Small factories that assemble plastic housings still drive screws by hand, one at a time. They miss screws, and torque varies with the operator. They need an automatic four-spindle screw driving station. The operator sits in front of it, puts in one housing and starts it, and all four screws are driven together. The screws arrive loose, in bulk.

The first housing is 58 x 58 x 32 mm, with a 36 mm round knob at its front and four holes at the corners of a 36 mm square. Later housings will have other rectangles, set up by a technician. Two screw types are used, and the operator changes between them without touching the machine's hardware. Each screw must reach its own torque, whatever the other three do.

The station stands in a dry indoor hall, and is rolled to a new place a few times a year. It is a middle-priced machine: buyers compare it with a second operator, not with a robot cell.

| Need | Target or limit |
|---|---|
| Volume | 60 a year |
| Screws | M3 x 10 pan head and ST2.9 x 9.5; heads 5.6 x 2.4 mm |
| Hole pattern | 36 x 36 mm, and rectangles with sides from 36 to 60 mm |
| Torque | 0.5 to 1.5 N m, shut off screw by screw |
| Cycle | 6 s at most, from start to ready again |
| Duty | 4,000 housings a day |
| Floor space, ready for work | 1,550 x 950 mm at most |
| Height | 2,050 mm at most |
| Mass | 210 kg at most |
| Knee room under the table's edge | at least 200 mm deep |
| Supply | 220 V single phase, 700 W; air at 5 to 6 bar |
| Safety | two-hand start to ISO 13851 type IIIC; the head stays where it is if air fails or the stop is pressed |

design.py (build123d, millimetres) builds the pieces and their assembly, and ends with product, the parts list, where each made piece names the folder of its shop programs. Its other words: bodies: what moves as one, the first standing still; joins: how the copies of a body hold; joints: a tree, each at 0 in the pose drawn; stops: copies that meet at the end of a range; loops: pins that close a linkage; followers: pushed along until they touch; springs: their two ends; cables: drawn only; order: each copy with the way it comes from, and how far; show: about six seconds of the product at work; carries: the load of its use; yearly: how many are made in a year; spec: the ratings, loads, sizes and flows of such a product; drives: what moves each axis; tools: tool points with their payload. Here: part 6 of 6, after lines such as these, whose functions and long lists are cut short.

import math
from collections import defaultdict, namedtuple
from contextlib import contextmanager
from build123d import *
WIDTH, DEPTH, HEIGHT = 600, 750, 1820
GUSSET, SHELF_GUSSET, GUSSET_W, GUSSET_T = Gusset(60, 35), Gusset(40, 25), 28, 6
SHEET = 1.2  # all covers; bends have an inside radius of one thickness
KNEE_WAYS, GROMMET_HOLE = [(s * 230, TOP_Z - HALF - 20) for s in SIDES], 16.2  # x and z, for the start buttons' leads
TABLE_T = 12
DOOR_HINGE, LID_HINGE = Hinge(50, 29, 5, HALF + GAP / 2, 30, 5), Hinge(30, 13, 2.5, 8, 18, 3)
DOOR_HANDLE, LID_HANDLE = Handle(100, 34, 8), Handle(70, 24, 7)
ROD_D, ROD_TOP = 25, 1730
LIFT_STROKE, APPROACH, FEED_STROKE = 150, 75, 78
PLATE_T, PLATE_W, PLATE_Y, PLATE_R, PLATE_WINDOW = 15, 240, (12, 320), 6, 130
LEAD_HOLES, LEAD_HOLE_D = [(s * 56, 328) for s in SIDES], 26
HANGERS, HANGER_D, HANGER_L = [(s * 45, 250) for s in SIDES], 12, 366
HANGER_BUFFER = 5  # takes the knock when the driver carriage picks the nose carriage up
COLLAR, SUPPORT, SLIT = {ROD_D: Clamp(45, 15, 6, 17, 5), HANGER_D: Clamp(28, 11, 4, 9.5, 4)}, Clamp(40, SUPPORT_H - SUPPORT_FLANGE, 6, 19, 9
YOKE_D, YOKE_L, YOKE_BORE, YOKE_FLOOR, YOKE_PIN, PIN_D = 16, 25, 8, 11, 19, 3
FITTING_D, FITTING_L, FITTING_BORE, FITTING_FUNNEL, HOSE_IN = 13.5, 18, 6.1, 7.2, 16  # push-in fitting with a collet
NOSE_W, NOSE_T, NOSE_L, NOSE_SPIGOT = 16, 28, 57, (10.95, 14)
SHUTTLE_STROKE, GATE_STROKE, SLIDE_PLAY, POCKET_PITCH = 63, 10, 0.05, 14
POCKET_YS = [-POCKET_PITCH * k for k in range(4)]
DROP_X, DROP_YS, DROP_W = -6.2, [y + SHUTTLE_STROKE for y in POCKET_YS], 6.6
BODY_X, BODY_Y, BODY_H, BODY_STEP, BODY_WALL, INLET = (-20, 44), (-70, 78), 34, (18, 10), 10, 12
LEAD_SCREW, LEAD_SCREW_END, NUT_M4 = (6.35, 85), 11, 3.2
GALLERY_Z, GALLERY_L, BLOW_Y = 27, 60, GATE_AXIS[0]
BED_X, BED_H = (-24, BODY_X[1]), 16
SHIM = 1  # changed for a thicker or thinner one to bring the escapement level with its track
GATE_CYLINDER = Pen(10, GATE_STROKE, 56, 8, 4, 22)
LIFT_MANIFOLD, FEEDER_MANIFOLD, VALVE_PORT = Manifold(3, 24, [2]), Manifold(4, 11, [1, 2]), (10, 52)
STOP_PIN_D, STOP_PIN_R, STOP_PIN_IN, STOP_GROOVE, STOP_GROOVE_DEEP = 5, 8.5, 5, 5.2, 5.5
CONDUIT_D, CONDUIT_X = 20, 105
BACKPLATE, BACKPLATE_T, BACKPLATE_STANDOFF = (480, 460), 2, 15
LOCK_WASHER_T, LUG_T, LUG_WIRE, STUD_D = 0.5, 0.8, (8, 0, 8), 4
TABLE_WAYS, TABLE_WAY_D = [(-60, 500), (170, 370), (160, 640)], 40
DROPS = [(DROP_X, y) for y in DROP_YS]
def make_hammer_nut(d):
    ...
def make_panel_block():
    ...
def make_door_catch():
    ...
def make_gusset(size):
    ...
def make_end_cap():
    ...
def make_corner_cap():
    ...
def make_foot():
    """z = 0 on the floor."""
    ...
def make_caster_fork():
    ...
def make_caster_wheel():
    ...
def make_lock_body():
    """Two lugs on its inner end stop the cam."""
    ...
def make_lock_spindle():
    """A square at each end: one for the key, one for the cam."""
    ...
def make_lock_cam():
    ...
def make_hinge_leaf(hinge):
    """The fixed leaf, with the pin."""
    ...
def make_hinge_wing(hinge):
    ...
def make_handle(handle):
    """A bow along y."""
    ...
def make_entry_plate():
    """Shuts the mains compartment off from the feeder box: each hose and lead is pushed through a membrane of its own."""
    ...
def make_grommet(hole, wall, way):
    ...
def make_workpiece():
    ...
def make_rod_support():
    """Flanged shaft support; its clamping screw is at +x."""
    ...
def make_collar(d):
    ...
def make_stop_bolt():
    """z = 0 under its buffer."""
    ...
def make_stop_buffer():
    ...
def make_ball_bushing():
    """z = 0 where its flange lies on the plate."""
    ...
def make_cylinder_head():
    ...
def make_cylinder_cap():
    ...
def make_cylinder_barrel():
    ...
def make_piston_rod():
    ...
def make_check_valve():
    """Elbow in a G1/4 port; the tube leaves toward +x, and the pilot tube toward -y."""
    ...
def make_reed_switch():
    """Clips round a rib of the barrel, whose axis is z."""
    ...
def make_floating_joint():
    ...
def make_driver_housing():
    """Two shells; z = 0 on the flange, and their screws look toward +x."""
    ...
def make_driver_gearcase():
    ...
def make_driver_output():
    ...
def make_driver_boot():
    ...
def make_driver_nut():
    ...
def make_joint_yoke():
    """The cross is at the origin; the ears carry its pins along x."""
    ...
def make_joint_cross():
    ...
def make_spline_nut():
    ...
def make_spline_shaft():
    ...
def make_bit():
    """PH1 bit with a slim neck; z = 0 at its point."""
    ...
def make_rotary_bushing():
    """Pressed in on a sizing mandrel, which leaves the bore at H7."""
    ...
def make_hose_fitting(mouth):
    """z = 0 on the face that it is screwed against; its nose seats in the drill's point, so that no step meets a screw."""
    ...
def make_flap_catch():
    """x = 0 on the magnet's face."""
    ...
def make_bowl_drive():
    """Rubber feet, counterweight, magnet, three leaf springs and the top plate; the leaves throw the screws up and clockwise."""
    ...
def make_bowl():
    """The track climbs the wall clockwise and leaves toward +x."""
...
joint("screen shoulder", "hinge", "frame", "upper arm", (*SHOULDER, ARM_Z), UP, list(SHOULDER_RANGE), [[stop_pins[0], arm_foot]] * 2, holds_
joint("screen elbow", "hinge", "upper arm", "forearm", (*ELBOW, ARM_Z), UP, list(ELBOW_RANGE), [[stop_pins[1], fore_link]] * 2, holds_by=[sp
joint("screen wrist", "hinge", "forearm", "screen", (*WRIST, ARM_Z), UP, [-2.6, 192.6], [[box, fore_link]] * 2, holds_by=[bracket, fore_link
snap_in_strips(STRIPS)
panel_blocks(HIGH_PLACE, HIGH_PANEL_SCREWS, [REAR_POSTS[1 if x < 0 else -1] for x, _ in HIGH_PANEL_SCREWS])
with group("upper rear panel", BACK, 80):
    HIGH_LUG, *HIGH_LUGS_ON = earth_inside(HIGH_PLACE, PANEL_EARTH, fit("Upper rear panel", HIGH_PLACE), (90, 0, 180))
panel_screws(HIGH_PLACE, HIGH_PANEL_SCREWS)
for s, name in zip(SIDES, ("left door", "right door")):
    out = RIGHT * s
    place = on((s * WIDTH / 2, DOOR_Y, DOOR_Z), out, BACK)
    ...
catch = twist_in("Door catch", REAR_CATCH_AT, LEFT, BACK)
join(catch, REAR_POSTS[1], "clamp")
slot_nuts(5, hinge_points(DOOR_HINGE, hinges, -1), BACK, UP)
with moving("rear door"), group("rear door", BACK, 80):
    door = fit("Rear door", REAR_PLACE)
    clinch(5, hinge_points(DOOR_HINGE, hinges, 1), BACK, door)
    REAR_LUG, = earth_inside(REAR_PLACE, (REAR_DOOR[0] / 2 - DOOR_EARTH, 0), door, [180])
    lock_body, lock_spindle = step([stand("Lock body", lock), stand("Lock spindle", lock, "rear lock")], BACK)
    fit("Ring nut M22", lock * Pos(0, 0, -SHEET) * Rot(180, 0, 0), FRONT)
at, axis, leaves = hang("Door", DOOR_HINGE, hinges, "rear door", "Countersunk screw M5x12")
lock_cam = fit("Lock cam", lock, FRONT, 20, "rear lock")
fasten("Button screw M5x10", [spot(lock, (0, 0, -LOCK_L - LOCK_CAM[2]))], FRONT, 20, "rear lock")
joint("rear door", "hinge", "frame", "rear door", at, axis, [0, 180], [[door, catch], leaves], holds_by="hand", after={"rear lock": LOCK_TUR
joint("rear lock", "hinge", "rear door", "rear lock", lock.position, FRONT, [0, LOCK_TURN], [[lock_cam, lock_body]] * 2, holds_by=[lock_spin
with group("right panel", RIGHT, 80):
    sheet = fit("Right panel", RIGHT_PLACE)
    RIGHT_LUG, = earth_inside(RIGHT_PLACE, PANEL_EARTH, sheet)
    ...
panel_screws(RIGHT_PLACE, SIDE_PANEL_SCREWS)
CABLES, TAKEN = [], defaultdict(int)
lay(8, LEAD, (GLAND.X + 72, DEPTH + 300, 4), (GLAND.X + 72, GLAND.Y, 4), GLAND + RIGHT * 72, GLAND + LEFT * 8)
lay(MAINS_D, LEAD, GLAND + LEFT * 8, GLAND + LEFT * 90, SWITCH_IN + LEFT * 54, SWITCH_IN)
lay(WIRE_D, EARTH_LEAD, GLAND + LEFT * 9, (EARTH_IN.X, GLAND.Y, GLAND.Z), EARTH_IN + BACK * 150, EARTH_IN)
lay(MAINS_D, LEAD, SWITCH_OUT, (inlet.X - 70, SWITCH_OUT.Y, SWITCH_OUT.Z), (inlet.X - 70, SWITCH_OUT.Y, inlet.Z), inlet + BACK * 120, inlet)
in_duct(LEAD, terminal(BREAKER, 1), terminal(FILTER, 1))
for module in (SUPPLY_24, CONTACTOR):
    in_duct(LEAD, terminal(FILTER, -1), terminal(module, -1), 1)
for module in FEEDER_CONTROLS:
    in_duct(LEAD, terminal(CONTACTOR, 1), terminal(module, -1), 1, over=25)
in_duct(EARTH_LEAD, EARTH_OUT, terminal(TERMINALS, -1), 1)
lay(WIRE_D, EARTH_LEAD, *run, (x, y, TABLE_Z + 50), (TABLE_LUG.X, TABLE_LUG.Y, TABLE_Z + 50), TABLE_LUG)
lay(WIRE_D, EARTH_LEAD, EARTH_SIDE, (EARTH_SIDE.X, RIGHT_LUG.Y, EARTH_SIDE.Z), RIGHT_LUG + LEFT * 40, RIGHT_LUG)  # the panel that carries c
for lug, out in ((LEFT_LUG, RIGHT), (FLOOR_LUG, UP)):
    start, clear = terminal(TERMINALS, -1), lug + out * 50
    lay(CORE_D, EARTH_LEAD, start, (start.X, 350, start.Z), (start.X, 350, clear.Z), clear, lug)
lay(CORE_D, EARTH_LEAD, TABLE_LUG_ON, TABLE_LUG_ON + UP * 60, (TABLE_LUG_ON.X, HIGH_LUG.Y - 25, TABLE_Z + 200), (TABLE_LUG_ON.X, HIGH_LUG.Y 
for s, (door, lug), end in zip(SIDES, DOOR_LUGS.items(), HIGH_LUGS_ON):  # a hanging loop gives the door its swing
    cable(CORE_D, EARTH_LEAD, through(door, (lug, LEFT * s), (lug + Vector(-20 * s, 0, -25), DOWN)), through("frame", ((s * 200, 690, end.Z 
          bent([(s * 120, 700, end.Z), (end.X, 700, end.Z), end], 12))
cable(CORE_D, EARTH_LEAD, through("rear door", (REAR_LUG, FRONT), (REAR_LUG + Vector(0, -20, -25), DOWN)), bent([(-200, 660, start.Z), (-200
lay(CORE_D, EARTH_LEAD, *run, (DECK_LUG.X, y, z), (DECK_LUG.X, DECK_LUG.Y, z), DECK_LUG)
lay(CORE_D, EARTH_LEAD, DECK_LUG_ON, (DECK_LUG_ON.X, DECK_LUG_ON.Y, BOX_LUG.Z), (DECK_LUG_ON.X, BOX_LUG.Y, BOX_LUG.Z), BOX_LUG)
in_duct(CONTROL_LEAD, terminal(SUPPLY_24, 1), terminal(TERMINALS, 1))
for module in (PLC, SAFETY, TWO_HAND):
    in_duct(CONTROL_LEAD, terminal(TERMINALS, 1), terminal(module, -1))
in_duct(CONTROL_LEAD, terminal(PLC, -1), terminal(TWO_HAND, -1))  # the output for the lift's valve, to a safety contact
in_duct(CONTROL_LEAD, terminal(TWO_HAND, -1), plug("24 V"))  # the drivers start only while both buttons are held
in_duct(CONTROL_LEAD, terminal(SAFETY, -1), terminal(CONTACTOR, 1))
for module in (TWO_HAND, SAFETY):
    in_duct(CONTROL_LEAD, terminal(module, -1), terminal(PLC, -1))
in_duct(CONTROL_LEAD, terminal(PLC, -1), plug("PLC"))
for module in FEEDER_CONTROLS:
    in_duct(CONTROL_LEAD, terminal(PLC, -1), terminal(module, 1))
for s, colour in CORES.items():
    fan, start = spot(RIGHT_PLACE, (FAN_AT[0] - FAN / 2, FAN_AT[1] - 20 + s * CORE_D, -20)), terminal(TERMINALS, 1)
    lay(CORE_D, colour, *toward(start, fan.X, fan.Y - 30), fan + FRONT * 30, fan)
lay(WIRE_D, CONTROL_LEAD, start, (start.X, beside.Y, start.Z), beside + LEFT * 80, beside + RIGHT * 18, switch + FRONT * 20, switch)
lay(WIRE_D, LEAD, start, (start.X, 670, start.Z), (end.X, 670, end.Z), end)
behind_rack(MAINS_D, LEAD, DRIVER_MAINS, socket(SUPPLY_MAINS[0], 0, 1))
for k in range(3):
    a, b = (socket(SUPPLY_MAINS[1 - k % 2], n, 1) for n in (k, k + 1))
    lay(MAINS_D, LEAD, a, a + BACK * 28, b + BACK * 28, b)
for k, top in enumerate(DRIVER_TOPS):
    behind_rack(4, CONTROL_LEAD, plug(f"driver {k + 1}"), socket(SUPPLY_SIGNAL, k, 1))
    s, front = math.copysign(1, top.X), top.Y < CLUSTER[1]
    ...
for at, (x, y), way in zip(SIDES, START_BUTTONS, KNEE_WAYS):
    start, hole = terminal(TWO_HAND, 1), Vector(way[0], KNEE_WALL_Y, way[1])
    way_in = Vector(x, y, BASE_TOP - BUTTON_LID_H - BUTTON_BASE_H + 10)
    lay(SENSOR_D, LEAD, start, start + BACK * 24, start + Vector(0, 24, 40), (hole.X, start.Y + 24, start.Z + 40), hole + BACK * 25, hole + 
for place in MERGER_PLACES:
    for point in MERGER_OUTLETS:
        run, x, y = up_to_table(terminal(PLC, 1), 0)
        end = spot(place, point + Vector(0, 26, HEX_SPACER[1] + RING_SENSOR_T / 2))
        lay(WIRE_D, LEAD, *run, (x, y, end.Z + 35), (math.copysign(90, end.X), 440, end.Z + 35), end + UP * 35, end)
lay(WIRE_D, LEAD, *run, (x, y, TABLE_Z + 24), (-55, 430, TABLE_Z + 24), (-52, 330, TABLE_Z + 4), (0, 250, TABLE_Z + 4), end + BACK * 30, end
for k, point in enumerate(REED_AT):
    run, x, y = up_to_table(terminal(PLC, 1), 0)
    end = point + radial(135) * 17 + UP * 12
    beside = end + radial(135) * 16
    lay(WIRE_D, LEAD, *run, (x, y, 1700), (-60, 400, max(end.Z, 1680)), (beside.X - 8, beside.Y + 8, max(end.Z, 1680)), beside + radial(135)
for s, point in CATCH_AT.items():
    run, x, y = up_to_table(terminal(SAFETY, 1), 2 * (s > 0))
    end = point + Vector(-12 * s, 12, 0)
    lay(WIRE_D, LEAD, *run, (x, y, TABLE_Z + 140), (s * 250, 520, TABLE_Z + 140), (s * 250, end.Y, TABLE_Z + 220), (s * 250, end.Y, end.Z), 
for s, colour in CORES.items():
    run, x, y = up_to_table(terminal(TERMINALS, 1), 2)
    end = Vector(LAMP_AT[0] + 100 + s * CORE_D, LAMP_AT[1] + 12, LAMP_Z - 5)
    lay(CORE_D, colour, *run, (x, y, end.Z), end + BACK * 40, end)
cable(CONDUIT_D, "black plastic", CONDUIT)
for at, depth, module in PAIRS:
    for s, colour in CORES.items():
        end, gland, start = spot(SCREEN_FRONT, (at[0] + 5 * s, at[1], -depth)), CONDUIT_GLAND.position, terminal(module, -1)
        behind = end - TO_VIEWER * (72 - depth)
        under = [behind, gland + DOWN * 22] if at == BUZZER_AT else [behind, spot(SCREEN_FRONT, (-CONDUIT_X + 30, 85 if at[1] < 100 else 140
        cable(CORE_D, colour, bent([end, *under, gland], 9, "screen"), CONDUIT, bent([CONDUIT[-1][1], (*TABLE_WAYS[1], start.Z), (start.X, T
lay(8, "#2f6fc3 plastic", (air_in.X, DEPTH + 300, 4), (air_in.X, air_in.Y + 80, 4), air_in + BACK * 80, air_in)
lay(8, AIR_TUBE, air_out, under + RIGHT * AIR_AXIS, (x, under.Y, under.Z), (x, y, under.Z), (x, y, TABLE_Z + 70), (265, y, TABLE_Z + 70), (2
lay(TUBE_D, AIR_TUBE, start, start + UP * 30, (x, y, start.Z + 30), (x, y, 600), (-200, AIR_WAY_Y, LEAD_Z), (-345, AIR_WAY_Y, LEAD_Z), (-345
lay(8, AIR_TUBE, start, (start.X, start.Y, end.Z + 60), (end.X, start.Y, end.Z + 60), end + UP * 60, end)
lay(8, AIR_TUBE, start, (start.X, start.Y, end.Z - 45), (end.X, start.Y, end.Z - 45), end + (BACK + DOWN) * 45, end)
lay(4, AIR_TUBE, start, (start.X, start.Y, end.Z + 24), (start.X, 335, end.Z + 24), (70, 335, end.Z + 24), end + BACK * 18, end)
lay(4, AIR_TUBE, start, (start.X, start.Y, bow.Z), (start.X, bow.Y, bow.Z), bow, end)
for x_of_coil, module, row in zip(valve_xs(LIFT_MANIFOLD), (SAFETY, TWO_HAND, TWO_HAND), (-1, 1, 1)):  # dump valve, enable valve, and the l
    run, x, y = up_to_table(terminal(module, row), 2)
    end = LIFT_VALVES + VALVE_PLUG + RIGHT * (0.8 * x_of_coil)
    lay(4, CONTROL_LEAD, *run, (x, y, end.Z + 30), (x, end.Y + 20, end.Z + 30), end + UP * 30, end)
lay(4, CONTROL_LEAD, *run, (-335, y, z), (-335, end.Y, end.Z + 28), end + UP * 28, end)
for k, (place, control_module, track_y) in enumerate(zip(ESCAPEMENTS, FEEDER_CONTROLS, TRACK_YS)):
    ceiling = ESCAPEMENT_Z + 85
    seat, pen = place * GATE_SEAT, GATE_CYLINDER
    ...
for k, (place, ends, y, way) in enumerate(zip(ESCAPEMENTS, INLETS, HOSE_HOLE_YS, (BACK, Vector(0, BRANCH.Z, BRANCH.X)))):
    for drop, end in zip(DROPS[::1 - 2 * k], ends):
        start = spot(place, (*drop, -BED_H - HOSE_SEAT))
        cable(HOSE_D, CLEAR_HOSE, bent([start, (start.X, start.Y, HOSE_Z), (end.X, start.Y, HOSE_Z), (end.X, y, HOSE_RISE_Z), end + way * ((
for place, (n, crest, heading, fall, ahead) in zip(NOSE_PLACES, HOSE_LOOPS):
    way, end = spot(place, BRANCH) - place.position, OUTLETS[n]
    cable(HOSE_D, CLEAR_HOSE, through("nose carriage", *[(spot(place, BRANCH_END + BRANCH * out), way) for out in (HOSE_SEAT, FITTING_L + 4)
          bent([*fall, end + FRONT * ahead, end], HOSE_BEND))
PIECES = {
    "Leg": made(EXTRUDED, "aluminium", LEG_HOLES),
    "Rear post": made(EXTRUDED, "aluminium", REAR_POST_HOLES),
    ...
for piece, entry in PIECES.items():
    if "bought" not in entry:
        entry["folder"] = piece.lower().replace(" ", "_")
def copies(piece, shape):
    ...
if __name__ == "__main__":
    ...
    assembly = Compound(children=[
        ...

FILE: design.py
        *copies("Screen bracket", make_screen_bracket()),  # Screen bracket
        *copies("Screen box", make_screen_box()),  # Screen box
        *copies("Screen backing", make_screen_backing()),  # Screen backing
        *copies("Screen frame", make_screen_frame()),  # Screen frame
        *copies("Screen door", make_screen_door()),  # Screen door
        *copies("Panel clamp", make_panel_clamp()),  # Panel clamp
        *copies("Backplate", make_backplate()),  # Backplate
        *copies("Rack side", make_rack_side()),  # Rack side
        *copies("Interface board", make_interface_board()),  # Interface board
        *copies("Cylinder head", make_cylinder_head()),  # Cylinder head
        *copies("Cylinder barrel", make_cylinder_barrel()),  # Cylinder barrel
        *copies("Cylinder cap", make_cylinder_cap()),  # Cylinder cap
        *copies("Piston rod", make_piston_rod()),  # Piston rod
        *copies("Check valve", make_check_valve()),  # Check valve
        *copies("Reed switch", make_reed_switch()),  # Reed switch
        *copies("Floating joint", make_floating_joint()),  # Floating joint
        *copies("Ball bushing", make_ball_bushing()),  # Ball bushing
        *copies("Rod support", make_rod_support()),  # Rod support
        *copies("Rod collar", make_collar(ROD_D)),  # Rod collar
        *copies("Hanger collar", make_collar(HANGER_D)),  # Hanger collar
        *copies("Hanger buffer", make_washer(HANGER_D - 0.2, COLLAR[HANGER_D].outside, HANGER_BUFFER)),  # Hanger buffer
        *copies("Stop bolt", make_stop_bolt()),  # Stop bolt
        *copies("Stop buffer", make_stop_buffer()),  # Stop buffer
        *copies("Driver housing", make_driver_housing()),  # Driver housing
        *copies("Driver gearcase", make_driver_gearcase()),  # Driver gearcase
        *copies("Driver boot", make_driver_boot()),  # Driver boot
        *copies("Driver output", make_driver_output()),  # Driver output
        *copies("Driver nut", make_driver_nut()),  # Driver nut
        *copies("Joint yoke", make_joint_yoke()),  # Joint yoke
        *copies("Joint cross", make_joint_cross()),  # Joint cross
        *copies("Rotary bushing", make_rotary_bushing()),  # Rotary bushing
        *copies("Bit", make_bit()),  # Bit
        *copies("Spline nut", make_spline_nut()),  # Spline nut
        *copies("Spline shaft", make_spline_shaft()),  # Spline shaft
        *copies("Hose fitting", make_hose_fitting(FITTING_BORE)),  # Hose fitting
        *copies("Funnel fitting", make_hose_fitting(FITTING_FUNNEL)),  # Funnel fitting
        *copies("Hex spacer", make_hex_spacer()),  # Hex spacer
        *copies("Bowl drive", make_bowl_drive()),  # Bowl drive
        *copies("Bowl", make_bowl()),  # Bowl
        *copies("Vibrator", make_vibrator()),  # Vibrator
        *copies("Shuttle motor", make_shuttle_motor()),  # Shuttle motor
        *copies("Lead screw", make_lead_screw()),  # Lead screw
        *copies("Gate cylinder", make_pen_barrel(GATE_CYLINDER)),  # Gate cylinder
        *copies("Gate rod", make_pen_rod(GATE_CYLINDER)),  # Gate rod
        *copies("Gate throttle", make_gate_throttle()),  # Gate throttle
        *copies("Pocket sensor", make_probe(4, 12, 7, 10)),  # Pocket sensor
        *copies("Blow fitting", make_blow_fitting()),  # Blow fitting
        *copies("Part sensor", make_probe(4, 12, 7, 10)),  # Part sensor
        *copies("Ring sensor", make_ring_sensor()),  # Ring sensor
        *copies("Lift valves", make_valve_manifold(LIFT_MANIFOLD)),  # Lift valves
        *copies("Feeder valves", make_valve_manifold(FEEDER_MANIFOLD)),  # Feeder valves
        *copies("Air unit", make_air_unit()),  # Air unit
        *copies("PLC", make_module("PLC")),  # PLC
        *copies("Safety relay", make_module("Safety relay")),  # Safety relay
        *copies("Two-hand relay", make_module("Two-hand relay")),  # Two-hand relay
        *copies("Breaker", make_module("Breaker")),  # Breaker
        *copies("Mains filter", make_module("Mains filter")),  # Mains filter
        *copies("Contactor", make_module("Contactor")),  # Contactor
        *copies("Power supply", make_module("Power supply")),  # Power supply
        *copies("Terminal row", make_module("Terminal row")),  # Terminal row
        *copies("Feeder controller", make_module("Feeder controller")),  # Feeder controller
        *copies("Driver supply", make_driver_supply()),  # Driver supply
        *copies("Short DIN rail", make_din_rail(0)),  # Short DIN rail
        *copies("Long DIN rail", make_din_rail(1)),  # Long DIN rail
        *copies("Wiring duct", make_duct()),  # Wiring duct
        *copies("Fan", make_fan()),  # Fan
        *copies("Lamp", make_lamp()),  # Lamp
        *copies("Touch panel", make_touch_panel()),  # Touch panel
        *copies("Touch glass", make_touch_glass()),  # Touch glass
        *copies("Start button", make_start_button()),  # Start button
        *copies("Reset button", make_reset_button()),  # Reset button
        *copies("Pilot lamp", make_pilot_lamp()),  # Pilot lamp
        *copies("Buzzer", make_buzzer()),  # Buzzer
        *copies("Stop button", make_stop_button()),  # Stop button
        *copies("Stop knob", make_stop_knob()),  # Stop knob
        *copies("Main switch", make_main_switch()),  # Main switch
        *copies("Button box lid", make_button_box_lid()),  # Button box lid
        *copies("Button box base", make_button_box_base()),  # Button box base
        *copies("Conduit gland", make_conduit_gland()),  # Conduit gland
        *copies("Cable gland", make_gland()),  # Cable gland
        *copies("Ring nut M16", make_ring_nut(16)),  # Ring nut M16
        *copies("Ring nut M22", make_ring_nut(22)),  # Ring nut M22
        *copies("Ring nut M25", make_ring_nut(CONDUIT_D + 5)),  # Ring nut M25
        *copies("Table grommet", make_grommet(TABLE_WAY_D, TABLE_T, TABLE_WAY_D - 4)),  # Table grommet
        *copies("Panel grommet", make_grommet(GROMMET_HOLE, SHEET, 13)),  # Panel grommet
        *copies("Head grommet", make_grommet(LEAD_HOLE_D, PLATE_T, LEAD_HOLE_D - 4)),  # Head grommet
        *copies("Cord grip", make_grommet(6, 2.5, 3.5)),  # Cord grip
        *copies("Entry plate", make_entry_plate()),  # Entry plate
        *copies("Workpiece", make_workpiece()),  # Workpiece
        *copies("Door hinge leaf", make_hinge_leaf(DOOR_HINGE)),  # Door hinge leaf
        *copies("Door hinge wing", make_hinge_wing(DOOR_HINGE)),  # Door hinge wing
        *copies("Lid hinge leaf", make_hinge_leaf(LID_HINGE)),  # Lid hinge leaf
        *copies("Lid hinge wing", make_hinge_wing(LID_HINGE)),  # Lid hinge wing
        *copies("Door handle", make_handle(DOOR_HANDLE)),  # Door handle
        *copies("Lid handle", make_handle(LID_HANDLE)),  # Lid handle
        *copies("Door catch", make_door_catch()),  # Door catch
        *copies("Lock body", make_lock_body()),  # Lock body
        *copies("Lock spindle", make_lock_spindle()),  # Lock spindle
        *copies("Lock cam", make_lock_cam()),  # Lock cam
        *copies("Flap catch", make_flap_catch()),  # Flap catch
        *copies("Panel block", make_panel_block()),  # Panel block
        *copies("Gusset", make_gusset(GUSSET)),  # Gusset
        *copies("Black gusset", make_gusset(GUSSET)),  # Black gusset
        *copies("Shelf gusset", make_gusset(SHELF_GUSSET)),  # Shelf gusset
        *copies("End cap", make_end_cap()),  # End cap
        *copies("Corner cap", make_corner_cap()),  # Corner cap
        *copies("Foot", make_foot()),  # Foot
        *copies("Caster fork", make_caster_fork()),  # Caster fork
        *copies("Caster wheel", make_caster_wheel()),  # Caster wheel
        *copies("Hammer nut M5", make_hammer_nut(5)),  # Hammer nut M5
        *copies("Hammer nut M6", make_hammer_nut(6)),  # Hammer nut M6
        *copies("Cap screw M4x12", make_cap_screw(4, 12)),  # Cap screw M4x12
        *copies("Cap screw M4x30", make_cap_screw(4, 30)),  # Cap screw M4x30
        *copies("Cap screw M5x20", make_cap_screw(5, 20)),  # Cap screw M5x20
        *copies("Cap screw M5x25", make_cap_screw(5, 25)),  # Cap screw M5x25
        *copies("Cap screw M5x45", make_cap_screw(5, 45)),  # Cap screw M5x45
        *copies("Cap screw M5x50", make_cap_screw(5, 50)),  # Cap screw M5x50
        *copies("Cap screw M6x16", make_cap_screw(6, 16)),  # Cap screw M6x16
        *copies("Cap screw M6x20", make_cap_screw(6, 20)),  # Cap screw M6x20
        *copies("Cap screw M6x25", make_cap_screw(6, 25)),  # Cap screw M6x25
        *copies("Cap screw M6x30", make_cap_screw(6, 30)),  # Cap screw M6x30
        *copies("Cap screw M6x40", make_cap_screw(6, 40)),  # Cap screw M6x40
        *copies("Cap screw M8x50", make_cap_screw(8, 50)),  # Cap screw M8x50
        *copies("Cap screw M8x120", make_cap_screw(8, 120)),  # Cap screw M8x120
        *copies("Button screw M3x6", make_button_screw(3, 6)),  # Button screw M3x6
        *copies("Button screw M4x6", make_button_screw(4, 6)),  # Button screw M4x6
        *copies("Button screw M4x8", make_button_screw(4, 8)),  # Button screw M4x8
        *copies("Button screw M5x10", make_button_screw(5, 10)),  # Button screw M5x10
        *copies("Button screw M5x16", make_button_screw(5, 16)),  # Button screw M5x16
        *copies("Button screw M6x12", make_button_screw(6, 12)),  # Button screw M6x12
        *copies("Button screw M6x16", make_button_screw(6, 16)),  # Button screw M6x16
        *copies("Button screw M8x25", make_button_screw(8, 25)),  # Button screw M8x25
        *copies("Countersunk screw M3x6", make_sunk_screw(3, 6)),  # Countersunk screw M3x6
        *copies("Countersunk screw M3x8", make_sunk_screw(3, 8)),  # Countersunk screw M3x8
        *copies("Countersunk screw M5x12", make_sunk_screw(5, 12)),  # Countersunk screw M5x12
        *copies("Countersunk screw M5x20", make_sunk_screw(5, 20)),  # Countersunk screw M5x20
        *copies("Countersunk screw M6x20", make_sunk_screw(6, 20)),  # Countersunk screw M6x20
        *copies("Countersunk screw M8x30", make_sunk_screw(8, 30)),  # Countersunk screw M8x30
        *copies("Set screw M3x3", make_set_screw(3, 3)),  # Set screw M3x3
        *copies("Set screw M3x4", make_set_screw(3, 4)),  # Set screw M3x4
        *copies("Set screw M4x6", make_set_screw(4, 6)),  # Set screw M4x6
        *copies("Set screw M6x6", make_set_screw(6, 6)),  # Set screw M6x6
        *copies("Black screw M5x10", make_cap_screw(5, 10)),  # Black screw M5x10
        *copies("Rod nut", make_nut(16, 24, 8)),  # Rod nut
        *copies("Nut M12", make_nut(12, 18, 10.8)),  # Nut M12
        *copies("Lock nut M8", make_nut(8, 13, 9.2)),  # Lock nut M8
        *copies("Washer M6", make_washer(6.4, 12)),  # Washer M6
        *copies("Washer M8", make_washer(8.4, 16)),  # Washer M8
        *copies("Spring washer M6", make_washer(6.1, 11.8)),  # Spring washer M6
        *copies("Shim", make_washer(6.1, 12, SHIM)),  # Shim
        *copies("Nut M6", make_nut(6, 10, 5.2)),  # Nut M6
        *copies("Nut M4", make_nut(4, 7, NUT_M4)),  # Nut M4
        *copies("Earth stud", make_plain_round(STUD_D, 10)),  # Earth stud
        *copies("Earth screw", make_button_screw(4, 8)),  # Earth screw
        *copies("Serrated washer", make_washer(4.3, 8, LOCK_WASHER_T)),  # Serrated washer
        *copies("Earth lug", make_ring_lug()),  # Earth lug
        *copies("Clinch nut M3", make_clinch_nut(3)),  # Clinch nut M3
        *copies("Clinch nut M4", make_clinch_nut(4)),  # Clinch nut M4
        *copies("Clinch nut M5", make_clinch_nut(5)),  # Clinch nut M5
        *copies("Standoff M3x10", make_standoff(3, 4.2, 10)),  # Standoff M3x10
        *copies("Standoff M5x15", make_standoff(5, 7.1, BACKPLATE_STANDOFF)),  # Standoff M5x15
        *copies("Dowel 6x20", make_pin(6, 20)),  # Dowel 6x20
        *copies("Jaw pin", make_pin(PIN_D, NOSE_W)),  # Jaw pin
        *copies("Spring pin 3x16", make_pin(PIN_D, YOKE_D)),  # Spring pin 3x16
        *copies("Shoulder pin", make_pin(STOP_PIN_D, 20)),  # Shoulder pin
        *copies("Elbow pin", make_pin(STOP_PIN_D, 40)),  # Elbow pin
    ])

SPIN = {f"driver {k}": 1080 for k in range(1, 5)}
JAWS = [entry["name"] for entry in JOINTS if entry["name"].startswith("jaw")]
product = {
    "name": "Four-spindle automatic screw locking station",
    "yearly": 60,
    "pieces": PIECES,
    "bodies": BODIES,
    "joins": JOINS,
    "joints": JOINTS,
    "stops": STOP_PAIRS,
    "loops": LOOPS,
    "followers": FOLLOWERS,
    "springs": SPRINGS,
    "drives": DRIVES,
    "tools": [{"on": f"Bit-{k}", "at": tip, "payload_kg": 0.001} for k, tip in enumerate(BIT_TIPS, 1)],  # one screw each

    # Supply rails, and what hangs on them:
    #   220 V 6 A: mains cord, main switch, leakage breaker, filter; from there the 24 V supply and the contactor
    #   220 V behind the contactor: four screwdriver controllers (0.5 A each) and two feeder controllers (0.4 A each)
    #   32 V 3 A, four times: each controller feeds one screwdriver's motor (2.8 A at the highest torque) by its own lead, and brakes it
    #   220 V pulsed: each feeder controller feeds one bowl and one track vibrator, by a lead each
    #   24 V 5 A, current limited: terminal row; PLC, safety relay, two-hand relay, touch panel, lamp and fan (1.5 A in all)
    #   24 V behind the safety relay: contactor coil, dump valve and two shuttle motors (1.5 A in all)
    #   24 V behind the two-hand relay, a safety contact each: enable valve; the lift's valve, in series with its PLC output; interface board, whose four start relays hang between this rail and the PLC's sinking outputs (0.4 A in all)
    # PLC outputs (14): lift valve, four feeder valves, two feeder controllers, buzzer, pilot lamp, and through the interface board four starts and the choice of torque program; serial lines to the touch panel and the shuttle motors
    # PLC inputs (21): four torque signals through the interface board, six reed switches of lift and gates, four ring sensors, two pocket sensors, part sensor, pressure switch, rear door, two-hand relay, safety relay
    # Two-hand circuit: let go of a button, and the lift's valve springs back to raise the head; should it stick, the enable valve has shut the lower check valve
    # Stop circuit: the stop button's two contacts and both side doors' switches feed the safety relay, which the reset button arms again; when it drops, both check valves shut and hold the lift where it is
    # Earth: cord to backplate, and on to the right panel and the terminal row; from the row the floor, left panel, rear door, feeder deck and box, and table; from the table the upper rear panel and both side doors
    # Air 5 bar: filter-regulator, dump valve; from there the upper check valve's pilot, the enable valve (the lower one's pilot), the lift's 5/2 valve (1.5 bar down), the gates' two 5/2 valves (metered out at the cylinders) and two blow valves (1.5 bar, throttled)
    "cables": CABLES,
    "order": ORDER,
    "show": [
        {"move": {"lift": APPROACH}, "seconds": 0.8},
        {"move": {"lift": LIFT_STROKE, **SPIN, **{jaw: 5 for jaw in JAWS}}, "seconds": 2, "steady": True},
        {"move": {"lift": 0, **{jaw: 0 for jaw in JAWS}}, "seconds": 1},
        *[{"move": {"shuttle 1": -y}, "seconds": 0.25} for y in POCKET_YS[1:]],
        {"move": {"shuttle 1": SHUTTLE_STROKE}, "seconds": 0.4},
        {"move": {"gate 1": GATE_STROKE}, "seconds": 0.3},
        {"move": {"gate 1": 0}, "seconds": 0.3},
        {"move": {"shuttle 1": 0}, "seconds": 1.1},
    ],
    "carries": [{"on": [NEST_COPY], "newtons": 240}],  # a 3 kg part and the four float springs
    "spec": {
        "grams": 173000,
        "size": [None, None, HEIGHT],
        "volts": 220,
        "watts": 700,
        "flows": [{"of": "air", "bar": 1.5, "in": spot(ESCAPEMENTS[0], (DROP_X, BLOW_Y, BODY_H + 14)), "out": spot(ESCAPEMENTS[0], (*DROPS[0], -BED_H - 8)),
                   "open": {"shuttle 1": SHUTTLE_STROKE, "gate 1": GATE_STROKE}, "bore": 2}],  # the blast that carries a screw to its nose
    },
}
